**Kick-off: powered lifting suit for the rental fleet**

A rental firm that supplies parcel depots and removal companies wants a back-worn, battery-powered suit that assists the wearer at both hips when he lifts. Its customers lose people to back strain. The suits change wearer every shift and get dropped, dragged and thrown into vans. We build 100 a year.

**What it must do**
- Take 15 kg off lifts of up to 30 kg, with the load 0.45 m in front of the hips. Peak assist is 36 N m at each hip. Lifting fills about a third of working time.
- Follow each leg from 15° behind upright to 110° of hip bend, at up to 250°/s.
- Let the wearer walk away with the power off.
- Run 2 hours on a charge. The firm's chargers are 48 V. No circuit may exceed 60 V. Batteries are changed without tools.

**Who and what it must fit**
- One size for hips up to 350 mm wide and waists up to 950 mm over work clothes.
- No more than 700 mm wide with the wearer upright and his legs parallel, for van doors and racking aisles.
- No more than 7.4 kg with its battery.

**Safety and surroundings**
- The wearer can stop the assist with one hand, and a single failed switching element must not keep it on. Work to ISO 13482.
- Depots and covered docks, 0 to 40 °C, with dust and sweat.
- The firm's workshop must be able to take off a damaged leg assembly with hand tools.

**Our means**

We are an ordinary small-series equipment maker: a sewing room, sheet-metal and welding bays, machining, plastics printing and assembly in house, with outside suppliers for castings, mouldings, composites, gears, heat treatment, tube work and electronics.

The designer's answer:

## What a 15 kg relief asks of the body and the suit

15 kg is 147 N. At 0.45 m that is 66 N m, or 33 N m a hip, so the 36 N m peak covers it. The suit works as a three-point bender:

- **Thighs:** each cuff sits 299 mm below the hip axis, so it pushes with 36 / 0.299 = 120 N. With the leg 10° inward the lever falls to 270 mm and the force rises to 133 N.
- **Shoulders:** both hips together give 72 N m. The lumbar pad presses 85 mm above the hip axis and, at 60° of bend, adds 28 N m. At about 0.48 m the straps pull with 208 N.
- **Lower back:** at 60° of bend the sum is √(208² + 241² + 208 × 241) ≈ 390 N, of which 208 + 241 / 2 ≈ 330 N press square on the pad. I size the lumbar bracket for 350 N of such push; both knees 10° inward would bring it to 344 N. Half of that, 38 mm in from the bolts, bends its 54 × 2.5 mm web with 172 × 38 / 56 ≈ 117 MPa, and 5052-H32 yields at about 190 MPa. The assist must ease as he straightens, or the push would near 475 N.

## Four choices that set the layout

| Question | Chosen | Turned down | Why |
|---|---|---|---|
| Motor at the hip | Flat frameless motor on the hip axis | Servo and gearhead in line | A side has (700 − 350) / 2 = 175 mm. A 100 mm servo with a 90 mm gearhead overruns that before covers. The flat drive is 104.5 mm over its covers |
| Reduction | Two planetary stages, 25:1 | Strain-wave gear, 50:1 | Doubling the ratio makes the leg feel four times the rotor's inertia, and he must walk with the power off |
| Back frame | Two tubes a side | One tube a side | Sockets 133 mm apart turn 36 N m into a couple of 270 N. One tube would take it all in bending at its socket |
| Thigh cuff | Slides and swivels | Fixed to the arm | One frame size can't put its axis on every wearer's hip joint. An axis 90 mm behind the joint shifts the cuff about 90 mm along the thigh between standing and sitting |

## A drive that the leg can turn backward

The motor is 85 mm across with a 15 mm stack, and gives 1.6 N m at 9.2 A. A 13 mm stack would give 1.4 N m, or 29.75 N m at the hip, a tenth short of the 33 N m of a steady lift. The motor's end cap is hollowed to 2 mm behind the windings, so the longer stack doesn't widen the drive. Both stages use an 18-tooth sun, three 27-tooth planets and one shared 72-tooth ring, module 0.8. Each gives 1 + 72/18 = 5.

- **Torque:** 1.6 × 25 × 0.85 = 34 N m, the rating for lifting a third of the time. The peak needs 36 / (25 × 0.85) = 1.7 N m, about 10 A. The driver trips at 12 A.
- **Speed:** 290°/s at the hip is 1,208 rpm at the rotor.
- **Planet pins:** the output pins orbit at 18 mm, so each carries 36 / (3 × 0.018) = 667 N, if they share evenly. Needle bearings run on hardened 6 mm pins.
- **Output bearing:** with the leg inward, the cuff's 133 N acts 173 mm to one side and tilts the joint with 23 N m. One 40 × 65 × 10 crossed-roller bearing sees about 1 kN against its 10.6 kN rating.

The controller works from −20° to 132°. Four degrees beyond each end, a finger on the output arm meets a metal ear, with a urethane buffer already squeezed by a quarter.

## Thigh arms that follow a real leg

Below each drive an 8 mm hinge pin lets the leg spread from 10° in to 20° out. Two tubes run from the thigh block to the front of the thigh, where a strip ties them. The cuff turns 15° each way on the lower tube and slides 120 mm on a small linear guide.

All frame tubes are 16 × 1.5 mm, with a section modulus of 227 mm³. If the lower thigh tube took the cuff's force alone, 133 N × 217 mm gives 127 MPa in bending at the block, and about 150 MPa with the twist from the cuff's 146 mm offset. A back tube that took a whole hip's 36 N m would see 159 MPa. 6061-T6 yields at about 275 MPa. Every lift repeats these loads, and fatigue isn't shown: each tube's share must be worked out, and clamps, bends, holes and lumbar bracket cycled on a rig.

## Pieces, materials and processes at 100 suits a year

| Pieces | Material | Process | What it asks of the shape |
|---|---|---|---|
| Hip plate, thigh block, tube fittings, saddles | 6061-T6 | Milled | Reamed sockets, slit last; saddles keep one section from end to end |
| Output arm | 7075-T6 | Milled | Pilot seat and dowel slots open to one side |
| Motor housing and cap, bearing housing, rotor hub | 6061-T6 | Turned | Seats that open to the same end are cut in one chucking |
| Output carrier | 7075-T6 | Turned | A 1 mm chamfer leads it into the seal |
| Suns, planets | 16MnCr5 | Turned, hobbed, case-hardened | Run-out for the hob |
| Ring gear | 42CrMo4 | Turned, broached | Teeth open at both ends |
| Back and thigh tubes | 6061-T6 | Bent in T4, then aged | One 36 mm radius; straight ends for the clamps |
| Yoke, bracket, crossbar, thigh plates | 5052-H32 | Laser cut, some bent | Clinch nuts in place of threads |
| Covers, boxes, dock, swivels | PA12 | Nylon powder printing | 2 mm general wall; inserts for most screws |
| Belt, bands, straps | Fabric | Cut and sewn | Straight webbing where possible |

One hundred or two hundred of each cover a year are too few to carry moulds.

The main bought parts are the motor kits, bearings, linear guides, buckles, switches, brake resistor and battery.

## Power that stops when told

The 13-cell pack holds 48 V × 2.5 Ah = 120 Wh and slides into a dock on the lower back. It goes in one way round only. Lowering a load feeds energy back, so from 55 V a chopper switches in a 12 Ω resistor, which takes 55² / 12 = 252 W. The resistor sits on the crossbar, away from wearer and battery.

A mushroom switch on the left shoulder strap has two contacts. One drops a relay and the other a transistor in series with it.

Each driver board sits in a box above its own motor. Motor windings and both encoder boards are on the frame's side, so no wire crosses a moving joint. The drivers' signal cables run up inside the front back tubes; the stop switch's cable is tied along the shoulder strap and the left rear tube. The 48 V cables loop outside from dock to driver boxes, where they can snag. They must be shortened and tied where they cross the rear back tubes, by a route, still to be worked out, that clears the lumbar bracket's legs and bends gently into both grommets.

## Building and mending it

Each drive is built on the bench round its bearing housing: seal, output bearing, hip plate and retainer, then carrier, ring gear and planets, then the closed motor and the joint's encoder. Driver box and back tubes follow. The two sides join at the yoke, then at the crossbar. The thigh arms are built separately.

To change a leg assembly, the workshop removes the hip cap's one screw and six arm screws. Two dowels let the new arm on one way only.

## Check against the brief

- **15 kg relief, 36 N m peak:** not shown. With 85% efficiency assumed, 10 A gives a peak of 37 N m, and the rating is 34 N m against the 33 N m of a steady lift. The gearing's efficiency must be measured, and current or stack raised if it is lower; how long the assist lasts is to be tested.
- **Hip range:** met at the hip joints, −20° to 132°. On wearers with low hips the cuff's 15° of swivel can fall short, and pad and band must give: to be tested.
- **250°/s:** met for a leg that swings free, by the drive's rating of 290°/s; under full torque to be tested.
- **Walking unpowered:** to be tested. Stopping opens the motor phases, after the damping asked for below.
- **2 hours:** to be tested. The pack allows a mean of 60 W.
- **48 V, under 60 V:** nominal voltage met; the chopper's peak is to be tested. The pack charges to 54.6 V, and the firm must say whether its chargers suit that.
- **Battery change without tools:** met, by a latch.
- **New wearer every shift:** straps adjust by hand and pads peel off their tape; fitting time and cleaning are to be tested.
- **Hips of 350 mm:** met, 371 mm between the pads.
- **Waist of 950 mm:** met, about 1,090 mm by the belt's adjustment.
- **700 mm width:** met, 596 mm over the hip caps.
- **7.4 kg:** missed. Drives 4.1, thigh arms 1.0, back frame 1.1, covers 0.9, battery 0.7, harness 0.6 and electronics 0.2 make about 8.6 kg. Nothing cheap saves 1.2 kg: will the rental firm accept it?
- **One-hand stop, single fault:** met for relay and transistor, which are in series; how fast the assist dies while a load is being lowered is to be tested.
- **ISO 13482:** missed while a stop in mid-lift lets the load go undamped; the rest is to be tested.
- **Drops and dragging:** missed while the 48 V cables can snag; the rest is to be tested.
- **0 to 40 °C, dust and sweat:** to be tested.
- **Leg change with hand tools:** met. The hip's angle sensor must then be zeroed, since its ring magnet is on the arm.

Weak spots:

- There is no brake, so a stop in mid-lift hands the whole load back to the wearer. A relay, run on stored charge because the stop cuts its supply, must briefly close the motor phases through a resistor, so that the hip yields slowly; resistance and time must be worked out so that he can still step.
- Assist fades from 90 °C at the winding, which leaves 50 °C of rise in a 40 °C depot; a fade from 60 °C would leave only 20 °C. The driver cuts off at 110 °C, and the motor is ordered for 130 °C. A heat run must show how far the covers stay safe to touch.
- The housings are vented and not sealed against rain; we must ask the firm whether suits ever get wet.
- In a full 132° squat with the legs parallel, the padded thigh plate presses into the belt; its room at the 110° asked for must be worked out.
- The tubes' outer wall stretches 8 / 36 = 22% in the bends, where T6 would break at about 12% and T4 at about 22%, so a bending test in T4 comes first. If they crack, the radius must grow.

## A load let go and cables that can snag

The model that follows has neither the damping nor the shorter, tied cables yet. Damping, cables, tubes, lumbar bracket and the heat run hold up its release for safety, and weight until the rental firm has answered.

design.py (build123d, millimetres) builds the pieces and their assembly, and ends with product, the parts list, where each made piece names the folder of its shop programs. Its other words: bodies: what moves as one, the first standing still; joins: how the copies of a body hold; joints: a tree, each at 0 in the pose drawn; holds_by: the pair that keeps a setting, or hand, or load; stops: copies that meet at the end of a range; couples: gears, screws, belts and cables; order: each copy with the way it comes from, and how far; show: about six seconds of the product at work; stands: false if it is held, hung or bolted down; mounted: what a wall, door or bench holds; bends: pressed aside as the other moves; yearly: how many are made in a year; spec: the ratings, loads, sizes and flows of such a product; drives: what moves each axis; tools: tool points with their payload; harnesses: wires and cables with their ends, holds and runs, cut to length; tolerances: datums, sizes and fits that matter, by piece. Part 1 of 4:

FILE: design.py
"""Lumbar assist suit: a geared motor at each hip turns a thigh arm against a tubular back frame."""
import functools
from math import acos, asin, atan2, cos, degrees, hypot, pi, radians, sin, tan

from build123d import *


# ---- Stance. The suit's frame has its origin at the foot of the back; the wearer faces +x.
SUIT_Z = 431.6  # over the lowest pad
HIP_X, HIP_Z = 29, 5  # the hip axis
HIP_Y = 250  # plane of the back tubes' sockets from the middle: hips of 385 pass between the covers
LEAN = 12  # of the hip housings, forward
THIGH_R, THIGH_L = 26, 14  # thigh arms, forward of plumb
SPREAD = 10  # thigh arms, outward
STOOP = 68  # of the trunk; a hip's flexion is STOOP plus its thigh's angle
HIP_SWING = 76  # each way from a housing's middle
FLEXION = [STOOP - LEAN + sense * HIP_SWING for sense in (-1, 1)]  # -20 to 132 from upright: the wearer's body ends a squat before the stops do
SPREAD_RANGE = (-10, 20)
OVERRUN = 4  # from each end of the flexion to its metal stop

# ---- Frame tubes
TUBE_D, BEND_R = 16, 36
TUBE_WALL = 1.5
SOCKET_X, SOCKET_TILT = 73, 8  # each socket's axis from the hip axis, and its lean toward the other
SOCKET_Y, SOCKET_DEPTH = (8, 42), 31  # along that axis
FRONT_RISE, FRONT_ARCH = 150, (138, -164, 204)  # front back tube: first and second corner
REAR_RISE, REAR_CORNERS = 88, [(-24, -136, 126), (166, -96, 158)]
FITTING_AT, FITTING_SLOPE, FITTING_LEAD = (296, -68, 281), 24, 14  # mouth of the upper bore; straight tube before it
FITTING_L, FITTING_W, FITTING_PITCH = 38, 21, 24
FITTING_SCREWS = (7, 19, 31)
SLIT = 1.5  # of the clamps
THIGH_X, THIGH_DROP = 46, 37  # thigh sockets from the arm's middle; first corner below the spread pin
CUFF_X, CUFF_Z, CROSS_RUNS = 140, -146, (157, 237)  # the lower tube crosses the thigh's front here; the upper one ends beside the belly
CROSS_Z = -28  # where they turn to cross it
CROSS_ENDS, TIE_Z = (-91, -173), -69  # the tubes' ends, and the screws of the strip that ties them
TUBE_TIE = (26, 3)  # width and thickness
CUFF_WASHER, CRADLE = (4.3, 12, 4.5), 2  # saddle washers cradle a tube from both sides; their thickness under it

# ---- Cuff: the drives stand behind the wearer's hip joints, so it slides up the thigh arm and swivels as he straightens
CUFF_TRAVEL, CUFF_SWIVEL = 120, 15
GUIDE_RAIL, GUIDE_WALL, GUIDE_H = (27, 180, 9), 1.5, 9.5  # width, length and height; height over the carriage
CARRIAGE, CARRIAGE_SCREWS = (14, 40, 5.5), [(0, -10), (0, 10)]  # width, length and thickness
GUIDE_STOP_D = 7  # the heads of the rail's end screws stop the carriage
SWIVEL_W, SWIVEL_R, SWIVEL_H, SWIVEL_FLOOR, SWIVEL_PLAY = 40, 13, 14.5, 5, 0.2
SWIVEL_PIN_D, SWIVEL_PIN_L, SWIVEL_PIN_WALL, SWIVEL_PIN_CHAMFER, SWIVEL_PIN_SLOT = 4, 20, 0.8, 0.75, 0.48  # ISO 8752, as fitted
SWIVEL_PIN_X = 12
PIVOT_Y, PIVOT_Z = (CROSS_RUNS[0] - CROSS_RUNS[1]) / 2, -GUIDE_H - SWIVEL_H  # the lower tube's axis in the cuff's frame
GUIDE_Y = PIVOT_Y - CUFF_TRAVEL / 2
GUIDE_SCREWS = [(0, GUIDE_Y + s * (CUFF_TRAVEL + CARRIAGE[1] + GUIDE_STOP_D) / 2) for s in (0, 1, -1)]
BAND_SCREWS = [(s * 20.5, PIVOT_Y) for s in (-1, 1)]

# ---- Covers, in the drive's frame: z outboard along the hip axis, y up
WALL = 2
TAPER, RIB_TAPER = 1, 0.6  # degrees on the covers' sides, and on their posts and ribs
RIB, WELL_D, EYE_D = 1.3, 5.2, (10.3, 15)
SKIRT, LIP = 0.95, (1.2, 2.4)  # where two covers lap, from the outer face
HIP_OUTLINE = [(42, 69), (82, 58), (90, 0), (70, -50), (28, -80)]  # corners of one half
HIP_CORNER_R = 16
INNER_OUTLINE = [(36, 67.5), (47, 50), (57, 0), (44, -35), (18, -53)]  # face toward the body
COVER_SPLIT, COVER_BAND, COVER_OUT, COVER_IN = -2, -16, 16.5, -56.5
COVER_EDGE = 4
COLLAR_R, COLLAR_TOP = 49, 31
COVER_SCREWS = [(18, 59), (-18, 59), (22, -64), (-22, -64)]
VENT_W, VENT_Z, VENT_ANGLES = 3, (-46, -22), range(-40, 17, 8)  # motor vents in both slopes toward the body
DRAIN_Z, DRAIN_ANGLES = (-14, -6), (-145, -90, -35)  # at the housing's lowest places, upright and stooped
CAP_R, CAP_SKIRT_R, CAP_CORNER = 52, 70, (66, -38)  # the cap that turns with the thigh arm
CAP_Z, CAP_BEVEL, CAP_WINDOW_Y = (24, 48), 7, -46
CAP_RIB_Y = (-36, -26)
BOX_X, BOX_Y, BOX_CROWN, BOX_Z = 40, (69.5, 161), 176, (-52, 16.5)
BOX_SPLIT, BOX_CORNER_R, BOX_EDGE = 4, 6, 3
BOX_POSTS, BOX_POST_Z = [(33.5, 113), (-33.5, 113)], -12
BOX_SCREWS = [(32, 59), (-32, 59)]
BOX_GROMMET_Y = 164
WIRE_WINDOW_X = 26  # between box and hip housing
POST_D, INSERT_D, INSERT_L = 8, 4, 5  # for M3 heat-set inserts

# ---- Yoke and upper case, in the suit's frame
YOKE_T, YOKE_BEND_R = 2, 3
YOKE_X, YOKE_Z, YOKE_LIP = (322, 424), (242, 309), 76
YOKE_Y = -FITTING_AT[1] - FITTING_W / 2
YOKE_HEEL, YOKE_LIP_X = 288, 300  # the cheeks and their lips reach back to here
YOKE_WINDOW = (357, 50, 60)  # x, length and width
CASE_X, CASE_Y, CASE_CORNER_R = (326, 438), 78, 28
CASE_FLOOR, CASE_RIM, CASE_DECK, CASE_TOP = YOKE_Z[1] + WALL, 316, 322, 334
HUMP_X, HUMP_Y = (358, 432), 46
NOSE_L, NOSE_W, NOSE_T, NOSE_SLOPE = 34, 84, 3.6, 34
CASE_SCREWS = [(x, s * 41) for x in (340, 372) for s in (-1, 1)]
CASE_SLOT, CASE_TIE_X = (362, 22, 5.5), 379  # way in for a loom: x, length, width; its tie
BUTTON_SLOT, SPINE_TIE = (345, 0, 16, 7), (372, 14, 302.5)  # way in for the button's wires: x, y, length, width; their tie inside the yoke
STRAP_SCREWS = [(402, y) for y in (-41, -15, 15, 41)]
STRAP_BAR = (22, 102)
BACK_X, BACK_PLATE, BACK_LAND = (YOKE_HEEL + YOKE_X[1]) / 2, (130, 156), 1.5  # the plate behind the back pad, and its lands on the yoke's lips
BACK_RIB, BACK_PLATE_SCREWS = (8, 42), [(x, y) for x in (-42, 42) for y in (-69, 69)]  # the ribs' height and pitch

# ---- Lumbar dock and battery, in the waist's frame: x up the spine, z away from the back
WAIST_SLOPE = 40
BATTERY, BATTERY_AT = (100, 140, 42), (146, 0, 18)
DOCK_X, DOCK_Y, DOCK_Z = (18, 178), 46, (-5.4, 41.4)
DOCK_PLAY, CUP_L, ROOF_L = 0.4, 22, 42  # round the battery; how far cup and roof reach up it
RAIL_Y, RAIL = (-30, 20), (4, 2.4)  # the battery slides on two rails, which take it one way round only
RAIL_LEAD, FLARE = 14, 3  # the rails' tips taper and the grooves' mouths widen over this length
BATTERY_X = (BATTERY_AT[0] - BATTERY[0] / 2, BATTERY_AT[0] + BATTERY[0] / 2)
BAY_X = (DOCK_X[0] + WALL, BATTERY_X[0] - 6)  # the power board's room
DOCK_SCREWS, BAY_SCREWS = ([(x, s * 40) for x in (first, 85) for s in (-1, 1)] for first in (56, 24))  # for the bracket and for the lid
BAY_DRAINS = [(y, -1.9) for y in (-30, 30)]  # y and z in the lower wall
DOCK_CABLE = (69, 7)  # x and z of the drive cables' grommets
CABLE_LOOP = [(52, -76, 57), (82, -114, 90), (120, -148, 121), (137, -168, 149), (113, -168, 166), (79, -168, 166)]  # in the suit's frame
STOP_CABLE = (70, 29)  # x and z of the control cable's grommet, on the left
BRAKE_CABLE = (41, DOCK_CABLE[1])  # of the brake resistor's, on the left
CONTACTS_AT, CONTACTS, BEZEL, FLOAT = (-22, 26), (12, 22, 10), (16, 28, 2), 0.4  # y and z of the battery's contact block; its play
GASKET, GASKET_ROOM = (23, 35, 3), 1.9  # closed-cell foam over the block, round each blade; the battery squeezes it by a third
GUTTER, CUP_SEAT = (3.5, 66), (56, 60)  # depth and half width of the gutter round the block's plinth, open at both sides; two bars carry the battery
BLADE, BLADE_PITCH, BLADE_TAB = (6.3, 0.8, 11), 8, 4
SWITCH_Z, SWITCH_GUARD = 24, (25, 6)  # bore and height of the collar round the rocker
LATCH_W, LATCH_T, BARB = 30, 6, 2.6  # the tongue that catches the battery lets go at 8 N

# ---- Control box on the left shoulder strap: x down the strap, z away from the chest
CONTROL_SIZE, CONTROL_Z, CONTROL_R = (64, 36), (5.5, 36), 4
CONTROL_RISE = 9  # degrees up the strap's bend over the collarbone, where a carried box doesn't touch it
CONTROL_LOOP, LOOP_BEND_R = (-22, -6), 100  # the bar under the webbing, and the webbing's bend over it
CONTROL_SCREWS = [(-5, -11.5), (-5, 11.5)]
STOP_X, STOP_THREAD, STOP_DEPTH, STOP_TRAVEL = 14, (16, 1), 19.5, 4
BUTTON_X, BUTTON_THREAD, BUTTON_DEPTH = -18, (12, 1), 13
NUT_T, LUG_PITCH = 3, 3
CONTROL_TIE = (-21, -7.8, 12.5)

# ---- Lumbar bracket: in a lift it takes 350 N from the wearer's back round the dock to the rear tubes
BRACKET_T, BRACKET_X, BRACKET_Y = 2.5, (92, 146), 78
BRACKET_FOOT = (40, 26)  # width, and its fold from the tube's axis
APRON_X, APRON_Y, APRON_WINDOW = (48, 172), 68, (70, 24, 60)  # the window's x, length and width
BELT_SCREWS = [(x, s * 58) for x in (58, 82) for s in (-1, 1)]
SADDLE, SADDLE_AT = (26, 34, 11), 85  # half of a split clamp: length, width, height; along a rear tube's long straight
SADDLE_SCREWS = [(0, -12.5), (0, 12.5)]
CROSSBAR_W, CROSSBAR_T = 28, 3
RESISTOR, RESISTOR_FLANGE, RESISTOR_Y = (26, 84, 8), (12, 2), 45  # the brake resistor sheds its heat into crossbar and tubes, clear of wearer and battery
RESISTOR_SCREWS = [(0, s * (RESISTOR[1] - RESISTOR_FLANGE[0]) / 2) for s in (-1, 1)]
RESISTOR_LEAD = (-RESISTOR[0] / 2, 20, RESISTOR[2] / 2)

# ---- Harness
WEB_T, WEB_W, LAP = 1.5, 25, 0.1  # LAP: between layers of one strap
BELT_T, BELT_R, BELT_BACK = 3, 45, DOCK_Z[0] - BRACKET_T
BELT_CORNERS = [(85, BELT_BACK - BELT_T / 2), (158, -60), (158, -185), (85, -244)]  # y and z in the waist's frame
BELT_TONGUE = [(66, -92), (30, -150), (44, -214)]  # x and z along the loose end under the belt
BELT_EDGES = [(44, 178), (44, 184), (56, 128), (70, 134)]  # lower and upper edge at each corner
BELT_END = 10  # the padded ends stop so far from the middle, and lap or part under the buckle
WAIST_WEB_W, WAIST_WEB_X = 50, 101  # webbing pulls through both ends of the waist buckle, for girths of 790 to 1090
WAIST_BUCKLE = (86, 57, 10, 59, 4.6, 5)  # 50 mm side-release buckle: length, width, height, socket's length, slot, bar
SHOULDER_T, LIFTER_TAB = 4, 42
BAND_T, BAND_W, BAND_R = 2, 104, 60
BAND_BACK, BAND_SIDE, BAND_TAB = (44, 194), (104, 132), (96, 250, 16)  # corners round the thigh; the pull tab and its droop
BAND_STRIP = (38, -27)  # width and place of the webbing along the band's outer side
HOOK_TAPE = (56, 25, 46)  # length, width and pitch of the strips on the tab
LAP_TAPE = (90, 38)  # hook tape in the bands' laps
TAIL = 75  # of webbing, to pull a strap tight or let it out
PAD_T = 8
PLATE_T, PLATE_FLAT, PLATE_WING, PLATE_ANGLE, PLATE_R_OUT = 1.5, 56, 8, 30, 50  # thigh plate
PLATE_Y, PLATE_SPINE, PLATE_CORNER_R = (-114, -24), 36, 7  # its wings lie low, clear of belt and belly; its spine carries the rail
PAD_RIM = 6  # the thigh pad stands beyond the plate's edges
HIP_PAD_D = 92
BACK_PAD, LUMBAR_PAD = (140, 170, 25), (132, 140, 12)  # length, width and corner radius
LINER_T, LINER_HOLE = 5, 13  # the belt screws' heads are sunk in a liner under the lumbar pad

# ---- Gearing
MODULE, SUN_TEETH, PLANET_TEETH, PLANETS = 0.8, 18, 27, 3
RING_TEETH = SUN_TEETH + 2 * PLANET_TEETH
STAGE = 1 + RING_TEETH / SUN_TEETH
PRESSURE_ANGLE, BACKLASH = 20, 0.06
ORBIT = MODULE * (SUN_TEETH + PLANET_TEETH) / 2
STAGE_Z, STAGE_W = (-19, -4), 9  # floor of each stage's room, and its width
PLANET_W, PLANET_HUB_D, PLANET_PLAY = 7.5, 14, 0.25
PLANET_HUB_W, THRUST_T = 8.1, 0.3  # each hub runs between a hardened washer on its carrier and a hardened wear plate
WEAR_PLATE, WEAR_SEAT = (20, 52), (53, 0.2)  # bore and outside; diameter and depth of its seat in the motor housing
PIN_D, PIN_L, NEEDLE_D, NEEDLE_L = 6, (14, 16), 10, 8  # HK0608 on ISO 8734 pins
NEEDLE_SEAT, PIN_SEAT = NEEDLE_D - 0.012, PIN_D - 0.03  # N6 for the cup, which is sold oversize; the pins are ground to h6
RING_D, RING_FLANGE_D, RING_FLANGE_T, RING_PCD = 65, 80, 3, 72.5
RING_DOWEL, ARM_DOWEL = (3, 8), (4, 12)  # ISO 2338 m6
SLOT_PLAY = (0.5, 0.05)  # of a dowel or stop pin, along and across its slot, whose width holds +-0.02
DOWEL_ZONE = 0.03  # position of each dowel hole and slot from its piece's spigot
GEAR_TOP = STAGE_Z[1] + STAGE_W
CARRIER_Z, CARRIER_LOBE_R = (STAGE_Z[0] + STAGE_W, STAGE_Z[1]), 6
HEX_AF, PRESS, TIGHT = 10, 0.04, 0.02  # the hexagon is larger by PRESS; a hole for a pressed pin is reamed under by TIGHT
PILOT_BEARING, ROTOR_BEARING, OUTPUT_BEARING = (5, 11, 5), (10, 19, 5), (40, 65, 10)  # 685, 6800, crossed roller
PILOT_Z, OUTPUT_Z, ROTOR_BEARING_Z = 5.5, 15, (-26, -41)
OUTPUT_TOP = OUTPUT_Z + OUTPUT_BEARING[2]
SEAT_TOP = OUTPUT_TOP - 0.15  # housing and carrier end short, so that retainer and arm clamp the bearing's rings
ROTOR_SPRING = (15.5, 19.04, 0.6)  # split wave washer, sprung into the rear bearing's seat, at its fitted height
SEAL, SEAL_Z = (50, 58, 4), 7
O_RING, O_RING_FLOOR = (60, 1.5), STAGE_Z[0] - 0.95  # under the ring gear, squeezed by a fifth

# ---- Motor
STATOR_D, STATOR_BORE, STACK, WINDING, AIR_GAP, ROTOR_BORE, STATOR_RIM = 85, 63, 15, 5.5, 0.6, 51, 2.2
SLOTS, POLES = 18, 20
STATOR_Z = -43
LEAD_R, LEAD_PITCH, LEAD_L, THERMISTOR_R = 37.2, 2.4, 4.5, 34.9
MOTOR_D, MOTOR_BACK, MOTOR_WALL_Z = 89, -49, -21.5
MOTOR_FLANGE_T, BACK_FLANGE_D, BACK_FLANGE_T, BACK_PCD = 6, 98, 5, 92
FLANGE_D, FLANGE_PCD, SPIGOT_D = 108, 99, 80
END_CAP_T, END_CAP_RECESS = 2.5, (41, -42.6)
HUB_Z, HUB_HOLES = (-35, -27), (6, 11, 15.5)  # the rotor's web; count, size and circle radius of its holes
KEY = (3, 8)  # DIN 6885 A 3 x 3 x 8
SHAFT_END, MAGNET = -42.5, (6, 3)

# ---- Hip plate, output and spread hinge
WEB_Z, PLATE_R, PLATE_TOP = (8, 14), 56, 66
BOSS_X, BOSS_Z = (-17.5, 11.5), -11.5  # across a socket; its inboard face
CLAMP_X, CLAMP_Y = -12.5, (17, 34)
SENSOR_SLOT = (52, 18, 9)  # way for the joint encoder's lead: y, length, width
RETAINER_T, RETAINER_BORE = 3, 58
ARM_HUB_D, ARM_PILOT, ARM_PCD, ARM_Z = 48, (16, 2), 28, (34, 41)
ARM_SCREW_Z, ARM_DISC_D = 33, 52
RING_MAGNET = (48.1, 56, 4)
LUG_W, LUG_Y, LUG_Z = 22, -30.5, 30
FINGER_R, EAR_W, EAR_R = (40.3, 45.5), 14, 44.8  # the lug squeezes a buffer by a quarter, then its finger meets an ear of the retainer
STOP_PIN, BUFFER = (4, 16), (8, 5)
HINGE_Y, HINGE_Z, HINGE_PIN = -62, 32, (8, 70)
KNUCKLE_W, KNUCKLE_R = 44, 9
WING_W, WING_Y, WING_R = 66, (-51, -43), 52  # the spread stops; they pass round the cover's collar
BUSH, BUSH_PROUD = (10, 12), 1.2  # outside and length; the end that stands out centres a spring washer and takes the thrust
BLOCK_L, BLOCK_T, BLOCK_Y, BLOCK_CORNER_R = 126, 22, (-20, 10), 6
BLOCK_SOCKET, BLOCK_SLIT_X, BLOCK_STEP = 27, 39.5, (53.5, -7)  # x and z of the ledge under the clamp screws' heads
BLOCK_SCREWS = [(s * 57.5, y) for s in (-1, 1) for y in (-16, -8)]
SPRING_WASHER, SPRING_SPLIT, SPRING_SET = (9.96, 16, 0.3), 0.8, 0.2  # each clings to its bush, and presses with about 30 N
FORK_W, FORK_FLOOR, FORK_LEAD = KNUCKLE_W + 2 * BUSH_PROUD + 0.2, KNUCKLE_R + 1, 1
PIN_WAY, PIN_WAY_X = 9, 37  # the hinge pin runs free to here, and through the knuckle's middle

# ---- Boards
PCB_T = 1.6
ENCODER_Y = RING_PCD / 2 * cos(radians(22.5))  # it shares two of the retainer's screws
ENCODER_HOLES = [(s * RING_PCD / 2 * sin(radians(22.5)), 0) for s in (-1, 1)]
ENCODER_L, ENCODER_EDGES, SPACER = 36, (-4.7, 6.5), (3.2, 6, 4)  # 0.8 of air to the ring magnet
ENCODER_PINS = ["+3V3", "GND", "SCK", "MISO", "MOSI", "CS"]
DRIVER, DRIVER_AT = (70, 80), (0, 113, -45)
DRIVER_HOLES = [(x, y) for x in (-30, 30) for y in (-35, 35)]
HEAT_PLATE, THERMAL_PAD, BRIDGE_Y = (50, 78, 2), (46, 18, 3.5), 8  # the pad is squeezed to 3
MAIN, MAIN_AT = (50, 60), (393, 0, 316)
MAIN_HOLES = [(x, y) for x in (-20.5, 20.5) for y in (-25.5, 25.5)]
POWER, POWER_AT = (64, 56), (54, 0, 2)
POWER_HOLES = [(x, y) for x in (-27.5, 27.5) for y in (-23.5, 23.5)]
TIE_Y, BOX_TIE_Z, HOOK_Z = 35.5, -40, (-47, -35)  # bridge and hook for a drive cable's ties
GROMMET = (8, 5, 12, 1.8)  # hole, bore, flange and its thickness
LOOM_D, TIE_EYES = 3.5, (3.5, 7)  # signal cables; size and pitch of two holes for a cable tie

EDGE, FIT, GLUE, GRIP = 0.4, 0.03, 0.025, 0.004  # lead-in; a side: play at a spigot, glue gap, grip of a bearing's turning ring (k5, N7)
SLIDE = 0.005  # a side: the ball bearings' outer rings slide in H7 seats
CLEAR, CLINCH_HOLE = {3: 3.4, 4: 4.5}, 5.4  # ISO 273; for an M4 clinch nut
UP, DOWN = (Align.CENTER, Align.CENTER, Align.MIN), (Align.CENTER, Align.CENTER, Align.MAX)
RIGHT, LEFT = -1, 1
SIDES = (RIGHT, LEFT)

# ---- Frames
SUIT = Pos(0, 0, SUIT_Z)
WAIST = Rot(0, -WAIST_SLOPE, 0)


def at(frame, *point):
    return (frame * Pos(*point)).position


def way(frame, *direction):
    return at(frame, *direction) - frame.position


def sided(point, side):
    """A point of the right half, on either side."""
    x, y, z = point
    return Vector(x, -side * y, z)


def polar(radius, count, start=0):
    return [(radius * cos(radians(start + 360 * k / count)), radius * sin(radians(start + 360 * k / count))) for k in range(count)]


def drive(side):
    return Pos(HIP_X, side * HIP_Y, HIP_Z) * Rot(0, LEAN, 0) * Rot(0, 0, 90 + 90 * side) * Rot(90, 0, 0)


def arm_angle(side):
    return LEAN + THIGH_R if side == RIGHT else -LEAN - THIGH_L


def arm(side):
    return drive(side) * Rot(0, 0, arm_angle(side))


def thigh(side):
    return arm(side) * Pos(0, HINGE_Y, HINGE_Z) * Rot(-SPREAD, 0, 0)


def socket(end):
    """In the drive's frame; y runs up the tube, and x away from the hip axis at end 1."""
    return Rot(0, 0, end * SOCKET_TILT) * Pos(end * SOCKET_X, 0, 0)


def fitting(side):
    return Pos(sided(FITTING_AT, side)) * Rot(0, -FITTING_SLOPE, 0)


def cuff(side):
    """In the thigh arm's frame: on the plate's outer face at the band's middle, z toward the thigh, y along it."""
    return Pos(-side * (CUFF_X + PIVOT_Z), -sum(CROSS_RUNS) / 2, CUFF_Z) * Rot(0, side * 90, 0)


def saddle(side):
    """On a rear tube's axis: x along it, z away from the wearer."""
    a, b = (sided(p, side) for p in REAR_CORNERS)
    return Plane(a + (b - a).normalized() * SADDLE_AT, x_dir=b - a, z_dir=(b - a).cross(Vector(0, 1, 0))).location


def crossbar_frame():
    """Midway between the lower saddles' undersides."""
    seat = saddle(RIGHT)
    return Plane(sided(at(seat, 0, 0, -SADDLE[2]), 0), x_dir=sided(way(seat, 1, 0, 0), 0), z_dir=way(seat, 0, 0, 1)).location


def crossbar_bolts():
    return [tuple(at(crossbar_frame().inverse() * saddle(side), *spot))[:2] for side in SIDES for spot in SADDLE_SCREWS]


ARM_STOPS = [sense * (HIP_SWING + OVERRUN) for sense in (-1, 1)]
STOP_LEAD = degrees(asin((LUG_W + BUFFER[0] - (BUFFER[0] - STOP_PIN[0]) / 4) / RING_PCD))  # from the lug's middle to a squeezed buffer's pin
STOP_PINS = [polar(RING_PCD / 2, 1, angle + sense * STOP_LEAD - 90)[0] for angle, sense in zip(ARM_STOPS, (-1, 1))]
RETAINER_SCREWS = [polar(RING_PCD / 2, 1, 90 + sense * angle)[0] for angle in (22.5, 60, 110, 157.5) for sense in (-1, 1)]
RING_SCREWS, RING_DOWELS = polar(RING_PCD / 2, 4, 45), polar(RING_PCD / 2, 2, 90)
FLANGE_SCREWS, BACK_SCREWS = polar(FLANGE_PCD / 2, 6), polar(BACK_PCD / 2, 4, 45)
ARM_SCREWS, ARM_DOWELS = polar(ARM_PCD / 2, 6, 30), polar(ARM_PCD / 2, 3, 60)[:2]
PLANET_PINS = polar(ORBIT, PLANETS)


# ---- Features that many pieces share; each gives a shape for add()
def rounds(spots, d, z0, z1, frame=Location()):
    """Cylinders from z0 to z1: posts, or holes when subtracted."""
    return [frame * Solid.make_cylinder(d / 2, abs(z1 - z0), Plane((x, y, min(z0, z1)))) for x, y in spots]


def sinks(spots, size, z, frame=Location()):
    """Countersinks for ISO 10642 heads in a face at z that looks up."""
    head = 2.24 * size
    return [frame * Solid.make_cone(size / 2, head / 2, (head - size) / 2, Plane((x, y, z - (head - size) / 2))) for x, y in spots]


def lead_in(d, frame):
    """The chamfer at the mouth of a bore that runs down from the frame's origin."""
    return frame * Solid.make_cone(d / 2 - EDGE, d / 2 + EDGE, 2 * EDGE, Plane((0, 0, -2 * EDGE)))


def pin_slot(d, spot, toward=(0, 0)):
    """A slot's outline. Its flanks bear on the pin; it points at the spigot or other pin that locates the piece."""
    along, across = SLOT_PLAY
    with BuildSketch(mode=Mode.PRIVATE) as outline:
        with Locations(spot):
            SlotOverall(d + along, d + across, rotation=degrees(atan2(spot[1] - toward[1], spot[0] - toward[0])))
    return outline.sketch.face()


def brick(x, y, z, frame=Location()):
    return frame * Solid.make_box(*(abs(b - a) for a, b in (x, y, z)), Plane((min(x), min(y), min(z))))


def both(half):
    return (-half, half)


def bosses(spots, d, tip, root):
    """Of diameter d at the height tip, widening toward root: posts, or wells when subtracted."""
    high = abs(root - tip)
    return [Solid.make_cone(d / 2, d / 2 + high * tan(radians(RIB_TAPER)), high, Plane((x, y, tip), z_dir=(0, 0, root - tip))) for x, y in spots]


def rib(x, y, tip, root):
    """A block that widens toward root: a rib, or a notch when subtracted."""
    rims = ((tip, 0), (root, 2 * abs(root - tip) * tan(radians(RIB_TAPER))))
    return Solid.make_loft([Wire.make_rect(abs(x[1] - x[0]) + more, abs(y[1] - y[0]) + more, Plane((sum(x) / 2, sum(y) / 2, z))) for z, more in rims], ruled=True)


def tie_bridge(frame, drop, cable=GROMMET[1]):
    """Under a cable that runs along the frame's x, standing on a wall so far below its middle."""
    top = -cable / 2 - 0.1
    return brick(both(5.5), both(2), (-drop - 0.5, top), frame) - brick(both(2.5), both(2), (top - 2 * WALL, top - WALL), frame)


CENTRE = [(0, 0)]
ALONG_X, ALONG_Y, FLIP = Rot(0, 90, 0), Rot(-90, 0, 0), Rot(180, 0, 0)


# ---- Tubes
def back_tube_corners(front, side):
    seat = drive(RIGHT) * socket(1 if front else -1)
    level = 0 if front else -FITTING_PITCH
    lower = [at(seat, 0, y, 0) for y in (SOCKET_Y[1] - SOCKET_DEPTH, FRONT_RISE if front else REAR_RISE)]
    upper = [at(fitting(RIGHT), x, 0, level) for x in (-FITTING_LEAD, FITTING_L)]
    return [sided(p, side) for p in (*lower, *([FRONT_ARCH] if front else REAR_CORNERS), *upper)]


def thigh_tube_corners(front, side):
    x, y = (THIGH_X, -CROSS_RUNS[0]) if front else (-THIGH_X, -CROSS_RUNS[1])
    corners = [(x, BLOCK_Y[0] + BLOCK_SOCKET, 0), (x, -THIGH_DROP, 0), (CUFF_X, y, CROSS_Z), (CUFF_X, y, CROSS_ENDS[0 if front else 1])]
    return [Vector(-side * a, b, c) for a, b, c in corners]


def thigh_tube_holes(front, side):
    """For the tie's screw and the swivel's pin: mouth, direction, diameter and depth."""
    tip, inward = thigh_tube_corners(front, side)[-1], Vector(side, 0, 0)
    holes = [(TIE_Z, CLEAR[4])] + [(CUFF_Z - SWIVEL_PIN_X, SWIVEL_PIN_D)] * (not front)
    return [(Vector(tip.X, tip.Y, z) - inward * (TUBE_D / 2), inward, d, TUBE_D + 2) for z, d in holes]


def bent_tube(corners, holes=()):
    with BuildPart() as tube:
        with BuildLine() as path:
            start = corners[0]
            for before, corner, after in zip(corners, corners[1:], corners[2:]):
                come, go = (corner - before).normalized(), (after - corner).normalized()
                setback = BEND_R * tan(radians(come.get_angle(go)) / 2)
                Line(start, corner - come * setback)
                start = corner + go * setback
                TangentArc(corner - come * setback, start, tangent=come)
            Line(start, corners[-1])
        with BuildSketch(Plane(corners[0], z_dir=corners[1] - corners[0])):
            Circle(TUBE_D / 2)
            Circle(TUBE_D / 2 - TUBE_WALL, mode=Mode.SUBTRACT)
        sweep(path=path.wire())
        for mouth, inward, d, depth in holes:
            add(rounds(CENTRE, d, -1, depth, Plane(mouth, z_dir=inward).location), mode=Mode.SUBTRACT)
    return tube.part


def back_tube(front, side):
    return bent_tube(back_tube_corners(front, side))


def thigh_tube(front, side):
    return bent_tube(thigh_tube_corners(front, side), thigh_tube_holes(front, side))


def make_right_front_back_tube():
    return back_tube(True, RIGHT)


def make_right_rear_back_tube():
    return back_tube(False, RIGHT)


def make_left_front_back_tube():
    return back_tube(True, LEFT)


def make_left_rear_back_tube():
    return back_tube(False, LEFT)


def make_right_upper_thigh_tube():
    return thigh_tube(True, RIGHT)


def make_right_lower_thigh_tube():
    return thigh_tube(False, RIGHT)


def make_left_upper_thigh_tube():
    return thigh_tube(True, LEFT)


def make_left_lower_thigh_tube():
    return thigh_tube(False, LEFT)


# ---- Hip covers
def faceted(half, z, inset=0):
    """The housing's outline at z."""
    with BuildSketch(Plane.XY.offset(z), mode=Mode.PRIVATE) as outline:
        Polygon(*[(-x, y) for x, y in half], *half[::-1], align=None)
        if inset:
            offset(amount=-inset, kind=Kind.INTERSECTION)
        fillet(outline.vertices(), HIP_CORNER_R - inset)
    return outline.sketch.face()


def cover_openings():
    """For the two back tubes, and for the driver box's wires and feet."""
    run, top = (SOCKET_Y[1], BOX_Y[0] + 10), (PLATE_TOP - 1.5, BOX_Y[0] + 1)
    tubes = [socket(end) * (rounds(CENTRE, TUBE_D + 1, *run, ALONG_Y)[0] + brick(both((TUBE_D + 1) / 2), run, (COVER_SPLIT, 0))) for end in (-1, 1)]
    return [*tubes, rib(both(WIRE_WINDOW_X + 1), top, BOX_Z[0] - 0.5, COVER_SPLIT), rib(both(BOX_X - 2.5), top, WEB_Z[0] + 0.5, COVER_SPLIT)]


def outer_bowl(inset):
    with BuildPart(mode=Mode.PRIVATE) as solid:
        extrude(faceted(HIP_OUTLINE, COVER_SPLIT, inset), COVER_OUT - inset - COVER_SPLIT, taper=TAPER)
        fillet(solid.edges().group_by(Axis.Z)[-1], COVER_EDGE - inset)
        add(bosses(CENTRE, 2 * (COLLAR_R - inset), COLLAR_TOP, 0))
    return solid.part


def inner_bowl(inset):
    band, rim = COVER_BAND + inset / 3, inset * LIP[1] / WALL
    rings = [(INNER_OUTLINE, COVER_IN + inset, 0.75 * inset), (HIP_OUTLINE, band, rim + (COVER_SPLIT - band) * tan(radians(TAPER))), (HIP_OUTLINE, COVER_SPLIT, rim)]
    with BuildPart(mode=Mode.PRIVATE) as solid:
        loft([faceted(*ring) for ring in rings], ruled=True)
    return solid.part


def cover_wells(more=0):
    """They hollow the inner cover's four towers from the body's side."""
    return bosses(COVER_SCREWS, WELL_D + more, WEB_Z[0] - INSERT_L - 0.5, COVER_IN)


def make_outer_hip_cover():
    with BuildPart() as cover:
        add(outer_bowl(0) - outer_bowl(WALL))
        extrude(faceted(HIP_OUTLINE, COVER_SPLIT, SKIRT), WALL + 0.3, mode=Mode.SUBTRACT)  # rebate for the inner cover's lip
        add(bosses(COVER_SCREWS[:2], POST_D, WEB_Z[1], COVER_OUT - 1) + bosses(COVER_SCREWS[2:], POST_D - 1, WEB_Z[0], COVER_OUT - 1))
        add(rounds(COVER_SCREWS, CLEAR[3], 0, COVER_OUT) + sinks(COVER_SCREWS, 3, COVER_OUT), mode=Mode.SUBTRACT)
        add(cover_openings(), mode=Mode.SUBTRACT)
    return cover.part


def make_inner_hip_cover():
    with BuildPart() as cover:
        add(bosses(COVER_SCREWS, POST_D + 0.5, WEB_Z[0], COVER_IN))
        for angle in (60, 120, 240, 300):  # stepped ribs bear on the motor's back and rim
            steps = (((MOTOR_D / 2 - 6, BACK_FLANGE_D / 2 + 2), END_CAP_BACK - 0.3), ((BACK_FLANGE_D / 2 + 0.4, BACK_FLANGE_D / 2 + 13), MOTOR_BACK + 4))
            add([Rot(0, 0, angle) * rib(radii, both(RIB / 2), tip, COVER_IN) for radii, tip in steps])
        add(inner_bowl(WALL / 2) + outer_bowl(0), mode=Mode.INTERSECT)
        add(inner_bowl(0) - inner_bowl(WALL))
        extrude(faceted(HIP_OUTLINE, COVER_SPLIT, LIP[0]) - faceted(HIP_OUTLINE, COVER_SPLIT, LIP[1]), WALL)  # lip
        add(rounds(COVER_SCREWS, INSERT_D, COVER_SPLIT, WEB_Z[0]) + cover_wells(), mode=Mode.SUBTRACT)
        for angles, heights in (([*VENT_ANGLES, *(180 - a for a in VENT_ANGLES)], VENT_Z), (DRAIN_ANGLES, DRAIN_Z)):
            add([brick((FLANGE_D / 2, FLANGE_D), both(VENT_W / 2), heights, Rot(0, 0, a)) for a in angles], mode=Mode.SUBTRACT)
        add(cover_openings(), mode=Mode.SUBTRACT)
    return cover.part


def cap_outline(z, inset=0):
    """Round above, and spreading to a skirt over the thigh block."""
    x, y = CAP_CORNER
    touch = atan2(y, x) + acos(CAP_R / Vector(x, y).length)
    tx, ty = CAP_R * cos(touch), CAP_R * sin(touch)
    with BuildSketch(Plane.XY.offset(z), mode=Mode.PRIVATE) as outline:
        with BuildLine():
            ThreePointArc((tx, ty), (0, CAP_R), (-tx, ty))
            Line((-tx, ty), (-x, y))
            ThreePointArc((-x, y), (0, -CAP_SKIRT_R), (x, y))
            Line((x, y), (tx, ty))
        make_face()
        fillet(outline.vertices().group_by(Axis.Y)[0], HIP_CORNER_R)
        if inset:
            offset(amount=-inset)
    return outline.sketch.face()


def cap_bowl(inset):
    low, top = CAP_Z[0], CAP_Z[1] - inset
    with BuildPart(mode=Mode.PRIVATE) as solid:
        extrude(cap_outline(low, inset), top - low, taper=TAPER)
        chamfer(solid.edges().group_by(Axis.Z)[-1], CAP_BEVEL - inset / 2)
        fillet(solid.edges().filter_by(Plane.XY).filter_by_position(Axis.Z, low + 1, top + 1), COVER_EDGE - inset)
    return solid.part


def cap_window():
    return rib(both(CAP_SKIRT_R), (-CAP_SKIRT_R - 1, CAP_WINDOW_Y), CAP_Z[1] - WALL, CAP_Z[0])


def make_hip_cap():
    low, top = CAP_Z
    with BuildPart() as cap:
        add(cap_bowl(0) - cap_bowl(WALL) - cap_window())
        add(bosses(CENTRE, POST_D + 2, ARM_Z[1], top - 1))
        for x, tip in ((KNUCKLE_W / 2 + 0.3, ARM_Z[0] + 2), (KNUCKLE_W / 2 - 6, ARM_Z[1])):  # two ribs straddle the arm, and two stand on it
            add([rib((s * x, s * (x + RIB)), CAP_RIB_Y, tip, top - 1) for s in (-1, 1)])
        add(rounds(CENTRE, CLEAR[4], low, top) + sinks(CENTRE, 4, top), mode=Mode.SUBTRACT)
    return cap.part


# ---- Driver box
def box_outline(z, inset=0):
    with BuildSketch(Plane.XY.offset(z), mode=Mode.PRIVATE) as outline:
        with BuildLine():
            Polyline((-BOX_X, BOX_Y[1]), (-BOX_X, BOX_Y[0]), (BOX_X, BOX_Y[0]), (BOX_X, BOX_Y[1]))
            ThreePointArc((BOX_X, BOX_Y[1]), (0, BOX_CROWN), (-BOX_X, BOX_Y[1]))
        make_face()
        fillet(outline.vertices(), BOX_CORNER_R)
        if inset:
            offset(amount=-inset)
    return outline.sketch.face()


def driver_screws():
    return [(DRIVER_AT[0] + x, DRIVER_AT[1] + y) for x, y in DRIVER_HOLES]


def box_bowl(z, inset):
    """From the split to the box's back or the lid's top at z."""
    sense, rim = (1, box_outline(BOX_SPLIT, inset)) if z > BOX_SPLIT else (-1, -box_outline(BOX_SPLIT, inset))
    with BuildPart(mode=Mode.PRIVATE) as solid:
        extrude(rim, abs(z - BOX_SPLIT) - inset, taper=TAPER)
        fillet(solid.edges().group_by(Axis((0, 0, 0), (0, 0, sense)))[-1], BOX_EDGE - inset)
    return solid.part


def box_window():
    return rib(both(WIRE_WINDOW_X), (COVER_SCREWS[0][1] - EYE_D[1] / 2 - 1, BOX_Y[0] + 2 * WALL), BOX_Z[0] + WALL, BOX_SPLIT)


def box_wells():
    """From the back: the lid screws' wells, and a slot under the tie hook that the grommet's flange hides."""
    slot = rib(both(WALL / 2 + 0.2), (BOX_GROMMET_Y, BOX_GROMMET_Y + GROMMET[2] / 2 + 0.1), HOOK_Z[0], BOX_Z[0])
    return [*bosses(BOX_POSTS, WELL_D + 1, BOX_POST_Z - 3, BOX_Z[0]), slot]


def lid_notch():
    return rib(both(BOX_X - 2.5), (BOX_Y[0] - 1, BOX_Y[0] + 2 * WALL), WEB_Z[0] + 0.4, BOX_SPLIT - WALL)


def make_driver_box():
    back, floor, wall = BOX_Z[0], BOX_Z[0] + WALL, BOX_Y[0] + WALL
    hook = BOX_GROMMET_Y + GROMMET[1] / 2 + 0.2
    with BuildPart() as box:
        add(box_bowl(back, 0) - box_bowl(back, WALL))
        extrude(box_outline(BOX_SPLIT, SKIRT), -WALL - 0.3, mode=Mode.SUBTRACT)  # rebate for the lid's lip
        for x, y in BOX_SCREWS:  # two feet, each on two gussets, reach down to the hip plate
            add([rib((x - 5, x + 5), (y - 5, wall), WEB_Z[0], BOX_SPLIT), brick((x - 5.1, x + 5.1), (BOX_Y[0] + 0.8, wall + 0.04), (1, BOX_SPLIT))])
            add([rib((x + u, x + u + WALL), (y + 5, wall - 0.5), COVER_SPLIT + 0.5, BOX_SPLIT) for u in (-4, 2)])
        add(bosses(BOX_POSTS, POST_D + 1, BOX_POST_Z, floor) + bosses(driver_screws(), POST_D - 0.5, DRIVER_AT[2], floor))
        add([rib((x, s * (BOX_X - WALL)), (y - 3, y + 3), BOX_POST_Z, floor) for s, (x, y) in zip((1, -1), BOX_POSTS)])
        add([rib(both(WALL / 2), (hook, BOX_CROWN - WALL), HOOK_Z[0] + 3, floor), rib(both(WALL / 2 - 0.2), (hook + 0.2, hook + 2.6), HOOK_Z[1], HOOK_Z[0])])  # tie hook
        add([box_window(), *box_wells(), *rounds(BOX_POSTS, CLEAR[3], back, BOX_POST_Z)], mode=Mode.SUBTRACT)
        with BuildSketch(Plane.XY.offset(back)):  # two eyes on the inner cover's towers brace the box against a knock
            with Locations(*COVER_SCREWS[:2]):
                Circle(EYE_D[1] / 2)
                Rectangle(EYE_D[1], EYE_D[1] + 1, align=(Align.CENTER, Align.MIN))
                Circle(EYE_D[0] / 2, mode=Mode.SUBTRACT)
        extrude(amount=WALL)
        add(rounds(driver_screws(), INSERT_D, floor - 0.6, DRIVER_AT[2]), mode=Mode.SUBTRACT)
        add(rounds([(0, BOX_GROMMET_Y)], GROMMET[0], back, floor) + rounds(BOX_SCREWS, CLEAR[4], BOX_SPLIT, WEB_Z[0]), mode=Mode.SUBTRACT)
        with BuildSketch(Plane.XY.offset(back)):  # slots bare the heat plate
            with Locations(DRIVER_AT[:2]), GridLocations(8, 0, 5, 1):
                SlotOverall(60, 4, rotation=90)
        extrude(amount=WALL, mode=Mode.SUBTRACT)
    return box.part


def make_driver_box_lid():
    top, wall = BOX_Z[1], LIP[1]
    with BuildPart() as lid:
        add(box_bowl(top, 0) - box_bowl(top, wall))
        extrude(box_outline(BOX_SPLIT, LIP[0]) - box_outline(BOX_SPLIT, wall), -WALL)  # lip
        add([lid_notch(), brick(both(BOX_X), (BOX_Y[0], BOX_Y[0] + 2 * BOX_CORNER_R), (BOX_SPLIT - WALL, BOX_SPLIT))], mode=Mode.SUBTRACT)
        add(bosses(BOX_POSTS, POST_D - 0.5, BOX_POST_Z, top - 1))
        add([rib((x, s * (BOX_X - 1.5)), (y - 2, y + 2), BOX_SPLIT - WALL, top - 1.5) for s, (x, y) in zip((1, -1), BOX_POSTS)])
        add(rounds(BOX_POSTS, INSERT_D, BOX_POST_Z, BOX_POST_Z + INSERT_L + 1) + bosses(BOX_POSTS, CLEAR[3], top - wall, BOX_POST_Z), mode=Mode.SUBTRACT)
    return lid.part


# ---- Upper case
def slab(x, half_y, z, radius, inset=0):
    with BuildSketch(Plane.XY.offset(z), mode=Mode.PRIVATE) as outline:
        with Locations((sum(x) / 2, 0)):
            RectangleRounded(x[1] - x[0] - 2 * inset, 2 * (half_y - inset), radius - inset)
    return outline.sketch.face()


def main_screws():
    return [(MAIN_AT[0] + x, MAIN_AT[1] + y) for x, y in MAIN_HOLES]


def make_case_base():
    low = YOKE_Z[1]
    with BuildPart() as base:
        extrude(slab(CASE_X, CASE_Y, low, CASE_CORNER_R), WALL)
        add([brick((MAIN_AT[0], CASE_X[1] - 2 * WALL), both(NOSE_W / 2), (low, low + NOSE_T)),
             brick((YOKE_X[1] + 1, CASE_X[1]), both(NOSE_W / 2 + 6), (CASE_FLOOR - NOSE_T, CASE_FLOOR))])  # pads carry the nose
        with BuildPart(Pos(CASE_X[1], 0, CASE_FLOOR) * Rot(0, NOSE_SLOPE, 0)):  # the nose guards the straps' roots
            Box(NOSE_L, NOSE_W, NOSE_T, align=(Align.MIN, Align.CENTER, Align.MAX))
            with Locations((NOSE_L, 0, 1)):
                Cylinder(4, NOSE_W, rotation=(90, 0, 0))
        add(rounds(main_screws(), POST_D, low, MAIN_AT[2]))
        add(rounds(main_screws(), INSERT_D, low, MAIN_AT[2]) + rounds(CASE_SCREWS, CLEAR[3], low, CASE_FLOOR), mode=Mode.SUBTRACT)
        add(rounds(STRAP_SCREWS, 9, low, low + NOSE_T), mode=Mode.SUBTRACT)
        with BuildSketch(Plane.XY.offset(low)):
            with Locations(*[(CASE_SLOT[0], s * FITTING_AT[1]) for s in SIDES]):
                SlotOverall(*CASE_SLOT[1:])
            with Locations(*[(CASE_TIE_X, s * FITTING_AT[1] + y) for s in SIDES for y in both(TIE_EYES[1] / 2)]):
                Circle(TIE_EYES[0] / 2)
            with Locations(BUTTON_SLOT[:2]):
                SlotOverall(*BUTTON_SLOT[2:])
        extrude(amount=WALL, mode=Mode.SUBTRACT)
        add(tie_bridge(Pos(SPINE_TIE) * FLIP, low - SPINE_TIE[2], LOOM_D))
    return base.part

def make_case_lid():
    def shell(inset):
        with BuildPart(mode=Mode.PRIVATE) as solid:
            extrude(slab(CASE_X, CASE_Y, CASE_FLOOR, CASE_CORNER_R, inset), CASE_DECK - inset - CASE_FLOOR)
            fillet(solid.edges().group_by(Axis.Z)[-1], CASE_DECK - CASE_RIM - 1 - inset)
            loft([slab(HUMP_X, HUMP_Y, CASE_DECK - inset, 12, inset), slab(HUMP_X, HUMP_Y, CASE_TOP - inset, 12, inset + 4)], ruled=True)
            fillet(solid.edges().group_by(Axis.Z)[-1], BOX_EDGE - inset / 2)
        return solid.part

    with BuildPart() as lid:
        add(rounds(CASE_SCREWS, POST_D, CASE_FLOOR, CASE_TOP))
        add(shell(WALL / 2), mode=Mode.INTERSECT)
        add(shell(0) - shell(WALL))
        add(rounds(CASE_SCREWS, INSERT_D, CASE_FLOOR, CASE_FLOOR + INSERT_L + 2), mode=Mode.SUBTRACT)
    return lid.part


# ---- Lumbar dock
def power_screws():
    return [(POWER_AT[0] + x, POWER_AT[1] + y) for x, y in POWER_HOLES]


def dock_grommets():
    """In the waist's frame, z out of the wall: right and left drive cable, control cable, brake cable."""
    return [Pos(x, s * DOCK_Y, z) * Rot(-90 * s, 0, 0) for s, (x, z) in ((RIGHT, DOCK_CABLE), (LEFT, DOCK_CABLE), (LEFT, STOP_CABLE), (LEFT, BRAKE_CABLE))]


SWITCH_FRAME = Pos(DOCK_X[0], 0, SWITCH_Z) * Rot(0, -90, 0)
CONTACT_FRAME = Pos(BATTERY_X[0] - GASKET_ROOM, *CONTACTS_AT) * ALONG_X
CATCH_X = BATTERY_X[1] - 16


def wedge(y, *sections):
    """Along x through sections (x, width, lower z, upper z)."""
    return Solid.make_loft([Wire.make_polygon([(x, y - w / 2, a), (x, y + w / 2, a), (x, y + w / 2, b), (x, y - w / 2, b)]) for x, w, a, b in sections], ruled=True)


def make_battery_dock():
    floor, roof, wide = DOCK_Z[0] + WALL, DOCK_Z[1] - WALL, BATTERY[1] / 2 + DOCK_PLAY
    (foot, head), rail = BATTERY_X, (RAIL[0], floor, floor + RAIL[1])
    with BuildPart() as dock:
        with BuildPart() as cup:
            add(brick((foot - WALL, foot + CUP_L), both(wide + WALL), DOCK_Z))
            fillet(cup.edges().filter_by(Axis.X), 2 * WALL)
        add([brick((DOCK_X[0], foot + ROOF_L), both(DOCK_Y), DOCK_Z), brick(DOCK_X, both(DOCK_Y), (DOCK_Z[0], floor))])
        chamfer(dock.edges().group_by(Axis.X)[-1].sort_by(Axis.Z)[-1], 1.2)
        add([brick(BATTERY_X, both(wide), (floor, roof)), brick(BAY_X, both(DOCK_Y - WALL), (floor, roof))], mode=Mode.SUBTRACT)
        add(brick((DOCK_X[0], BAY_X[1]), both(DOCK_Y), (roof, DOCK_Z[1])), mode=Mode.SUBTRACT)
        add(brick((BAY_X[1] - 3, BAY_X[1]), both(DOCK_Y), (roof - WALL, roof)))  # a ledge closes the lid's joint
        gutters = [both(CUP_SEAT[0]), *((s * CUP_SEAT[1], s * GUTTER[1]) for s in SIDES)]
        add([brick((foot - GUTTER[0], foot), y, (floor, roof)) for y in gutters], mode=Mode.SUBTRACT)  # rain leaves beside the bay
        add(brick(both(GASKET[0] / 2), both(GASKET[1] / 2), (GASKET_ROOM - GUTTER[0], 0), CONTACT_FRAME))  # plinth
        add([brick(both(x / 2 + FLOAT), both(y / 2 + FLOAT), (-z, 0), CONTACT_FRAME) for x, y, z in (CONTACTS, BEZEL)], mode=Mode.SUBTRACT)
        add([wedge(y, (foot, *rail), (DOCK_X[1] - RAIL_LEAD, *rail), (DOCK_X[1] - WALL, 1, floor, floor + 0.3)) for y in RAIL_Y])
        add(rounds(BAY_SCREWS, POST_D + 1.5, floor, roof) + rounds(DOCK_SCREWS[:2], POST_D + 1.5, floor, floor + INSERT_L + 2) + rounds(power_screws(), POST_D, floor, POWER_AT[2]))
        add([tie_bridge(Pos(x, s * TIE_Y, z) * Rot(0, 0, 90), z - floor) for s, (x, z) in ((RIGHT, DOCK_CABLE), (LEFT, DOCK_CABLE), (LEFT, BRAKE_CABLE))])
        add(tie_bridge(Pos(STOP_CABLE[0], TIE_Y, STOP_CABLE[1]) * Rot(0, -90, 90), BAY_X[1] - STOP_CABLE[0], LOOM_D - 0.8))
        add(SWITCH_FRAME * turned(ring_profile(SWITCH_GUARD[0], SWITCH_GUARD[0] + 2 * WALL, SWITCH_GUARD[1] + 1, 0.5)).moved(Pos(0, 0, -1)))
        add(rounds(BAY_SCREWS, INSERT_D, roof - INSERT_L - 2, roof) + rounds(power_screws(), INSERT_D, floor - 0.4, POWER_AT[2]), mode=Mode.SUBTRACT)
        add(rounds(DOCK_SCREWS, INSERT_D, DOCK_Z[0], DOCK_Z[0] + INSERT_L + 2), mode=Mode.SUBTRACT)
        add([rounds(CENTRE, GROMMET[0], -WALL, 0, g)[0] for g in dock_grommets()] + rounds(CENTRE, 20, -WALL, 0, SWITCH_FRAME), mode=Mode.SUBTRACT)
        add([brick((DOCK_X[0], BAY_X[0]), both(4), both(VENT_W / 2), Pos(0, *drain)) for drain in BAY_DRAINS], mode=Mode.SUBTRACT)
        with BuildSketch(Plane.XZ):  # the tongue: a barb with its lead-in, and a tab to lift it by
            with Locations((CATCH_X, roof)):
                root, tab = BAY_X[1] - CATCH_X, head - CATCH_X
                Polygon((root, 0), (0, 0), (0, -BARB), (1.5, -BARB), (9, 0), (tab, 0), (tab + 5, 3), (tab + 4, 3 + WALL), (tab - 1, 3), (0, LATCH_T), (root, LATCH_T), align=None)
        extrude(amount=LATCH_W / 2, both=True)
    return dock.part


def make_dock_lid():
    """Its skirt laps the bay's three outer walls and sheds rain."""
    roof, end, lap = DOCK_Z[1] - WALL, BAY_X[1] - 0.3, 1.8
    with BuildPart() as lid:
        add(brick((DOCK_X[0] - lap, end), both(DOCK_Y + lap), (roof - 3.5, DOCK_Z[1])))
        chamfer(lid.edges().group_by(Axis.Z)[-1], 0.6)
        add(brick((DOCK_X[0] - 0.3, end), both(DOCK_Y + 0.3), (0, roof)), mode=Mode.SUBTRACT)
        add(rounds(CENTRE, SWITCH_GUARD[0] + 2 * WALL + 0.6, 0, lap, SWITCH_FRAME), mode=Mode.SUBTRACT)
        add(rounds(BAY_SCREWS, CLEAR[3], roof, DOCK_Z[1]), mode=Mode.SUBTRACT)
    return lid.part


def make_battery():
    foot, top, catch = -BATTERY[0] / 2, BATTERY[2] / 2, CATCH_X - BATTERY_AT[0] - 0.3
    width, depth, sockets = RAIL[0] + 0.6, RAIL[1] - top, Pos(BATTERY_AT).inverse() * CONTACT_FRAME
    with BuildPart() as pack:
        Box(*BATTERY)
        fillet(pack.edges(), 5)
        ends = ((foot, FLARE), (foot + RAIL_LEAD, 0), (DOCK_X[1] - BATTERY_AT[0], 0))
        add([wedge(y, *((x, width + 2 * more, -top - 1, depth + more) for x, more in ends)) for y in RAIL_Y], mode=Mode.SUBTRACT)
        add(brick((catch, catch + 11), both(LATCH_W / 2 + 1), (top - BARB, top)), mode=Mode.SUBTRACT)
        for y in both(BLADE_PITCH / 2):  # sprung jaws lie 3 deep in two slots
            add([brick(both(BLADE[0] / 2 + 1), both(gap / 2), (0, deep), sockets * Pos(0, y)) for gap, deep in ((2.4, GASKET_ROOM + 3), (BLADE[1], BLADE[2] + 1))], mode=Mode.SUBTRACT)
    return pack.part


def make_battery_contacts():
    (thick, wide, deep), (blade_w, blade_t, blade_l), wall = CONTACTS, BLADE, BAY_X[1] - BATTERY_X[0] + GASKET_ROOM
    with BuildPart() as block:
        Box(*CONTACTS, align=DOWN)
        Box(*BEZEL, align=DOWN)
        with BuildSketch(Plane.YZ):  # sprung wings catch behind the wall
            Polygon((0, wall), (0, -deep), (wide / 2, -deep), (wide / 2 + 1, wall - 0.6), (wide / 2 + 1, wall), align=None)
            mirror(about=Plane.YZ)
        extrude(amount=thick / 4, both=True)
        add([brick(both(blade_w / 2), both(blade_t / 2), (-deep - BLADE_TAB, blade_l), Pos(0, y)) for y in both(BLADE_PITCH / 2)])
        chamfer(block.edges().group_by(Axis.Z)[-1].filter_by(Axis.Y), 1.5)
    return block.part


def make_contact_gasket():
    with BuildPart() as gasket:
        with BuildSketch():
            RectangleRounded(*GASKET[:2], 1)
            with GridLocations(0, BLADE_PITCH, 1, 2):
                RectangleRounded(BLADE[0] + 0.7, BLADE[1] + 1.4, 0.5, mode=Mode.SUBTRACT)
        extrude(amount=GASKET[2])
    return gasket.part


def make_brake_resistor():
    (width, length, height), (flange, t) = RESISTOR, RESISTOR_FLANGE
    with BuildPart() as resistor:
        Box(width, length - 2 * flange, height, align=UP)
        fillet(resistor.edges().group_by(Axis.Z)[-1], 1)
        with BuildSketch():
            RectangleRounded(width, length, 3)
        extrude(amount=t)
        add(rounds(RESISTOR_SCREWS, CLEAR[4], 0, t), mode=Mode.SUBTRACT)
    return resistor.part


# ---- Control box
CONTROL_GROMMET = Pos(-CONTROL_SIZE[0] / 2, *CONTROL_TIE[1:]) * Rot(0, -90, 0)


def control_outline(z, inset=0):
    return slab(both(CONTROL_SIZE[0] / 2), CONTROL_SIZE[1] / 2, z, CONTROL_R, inset)


def make_control_base():
    (floor, top), (length, width) = CONTROL_Z, CONTROL_SIZE
    over_strap = lambda lift: rounds([(0, COLLAR_BEND)], 2 * (COLLAR_BEND + lift), *both(width), ALONG_Y)[0]
    with BuildPart() as base:
        extrude(control_outline(-floor), 2 * floor)
        add(brick(both(length), both(WEB_W / 2 + 0.5), (-floor, floor - WALL)), mode=Mode.SUBTRACT)
        add(brick(CONTROL_LOOP, both(width / 2), both(floor)) & over_strap(WEB_T))
        add(over_strap(0), mode=Mode.SUBTRACT)
        add(rounds(CONTROL_SCREWS, POST_D, floor, top - WALL))
        add(rounds(CONTROL_SCREWS, INSERT_D, top - WALL - INSERT_L - 2, top), mode=Mode.SUBTRACT)
    return base.part


def make_control_box():
    floor, top = CONTROL_Z
    with BuildPart() as box:
        extrude(control_outline(floor), top - floor)
        fillet(box.edges().group_by(Axis.Z)[-1], BOX_EDGE)
        extrude(control_outline(floor, WALL), top - WALL - floor, mode=Mode.SUBTRACT)
        add(tie_bridge(Pos(CONTROL_TIE) * ALONG_Y, CONTROL_SIZE[1] / 2 - WALL + CONTROL_TIE[1], LOOM_D))
        add([rounds([(x, 0)], d + 0.2, top - WALL, top)[0] for x, (d, _) in ((STOP_X, STOP_THREAD), (BUTTON_X, BUTTON_THREAD))], mode=Mode.SUBTRACT)
        add(rounds(CONTROL_SCREWS, CLEAR[3], top - WALL, top) + rounds(CENTRE, GROMMET[0], -WALL, 0, CONTROL_GROMMET), mode=Mode.SUBTRACT)
    return box.part


# ---- Straps and pads
def panels(stations, t):
    """A strap as flat panels and the folds between them.
    A station is (point of the middle surface, width, inner radius, direction of the fold); with no width, straight webbing crosses the fold aslant.
    A panel is (corners, normal); a fold is (middle of its start, axis, width, radius, angle, how far it winds along its axis)."""
    points = [Vector(s[0]) for s in stations]
    axis = Vector(stations[0][3]).normalized()
    normal = (points[1] - points[0]).cross(axis).normalized()
    edge = [points[0] + axis * (s * stations[0][1] / 2) for s in (1, -1)]
    flats, folds = [], []
    for k, (_, width, radius, across) in enumerate(stations[1:], 1):
        axis = (Vector(across) - normal * normal.dot(Vector(across))).normalized()
        onward = (points[k + 1] - points[k]).cross(axis).normalized() if k + 1 < len(points) else normal
        come, go = axis.cross(normal), axis.cross(onward)
        angle = atan2(go.dot(normal), go.dot(come))
        setback = (radius + t / 2) * tan(abs(angle) / 2)
        start, wind = points[k] - come * setback, 0
        if width is None:
            run, root = points[k] - points[k - 1], (edge[0] + edge[1]) / 2
            slant = run.dot(axis) / run.dot(come)
            start = root + (come + axis * slant) * (start - root).dot(come)
            width, wind = WEB_W * hypot(1, slant), slant * (radius + t / 2) * abs(angle)
        flats.append(([*edge, start - axis * (width / 2), start + axis * (width / 2)], normal))
        folds.append((start, axis, width, radius, degrees(angle), wind))
        edge, normal = [start + (come + go) * setback + axis * (wind + s * width / 2) for s in (1, -1)], onward
    return flats, folds[:-1]


def strap(stations, t):
    flats, folds = panels(stations, t)
    with BuildPart() as band:
        for k, (corners, normal) in enumerate(flats):
            extrude(Face(Wire.make_polygon([p - normal * (t / 2) for p in corners])), t, dir=normal)
            if k < len(folds):
                start, axis, width, radius, angle, wind = folds[k]
                sense = 1 if angle > 0 else -1
                section = Face.make_rect(width, t, Plane(start, x_dir=axis, z_dir=axis.cross(normal)))
                hinge = Axis(start + normal * (sense * (radius + t / 2)), axis * -sense)
                if wind:
                    loft([section.rotate(hinge, abs(angle) * step / 6).translate(axis * (wind * step / 6)) for step in range(7)])
                else:
                    revolve(section, hinge, abs(angle))
    return band.part


def on_side(stations, side):
    return [(sided(p, side), w, r, sided(a, side)) for p, w, r, a in stations]
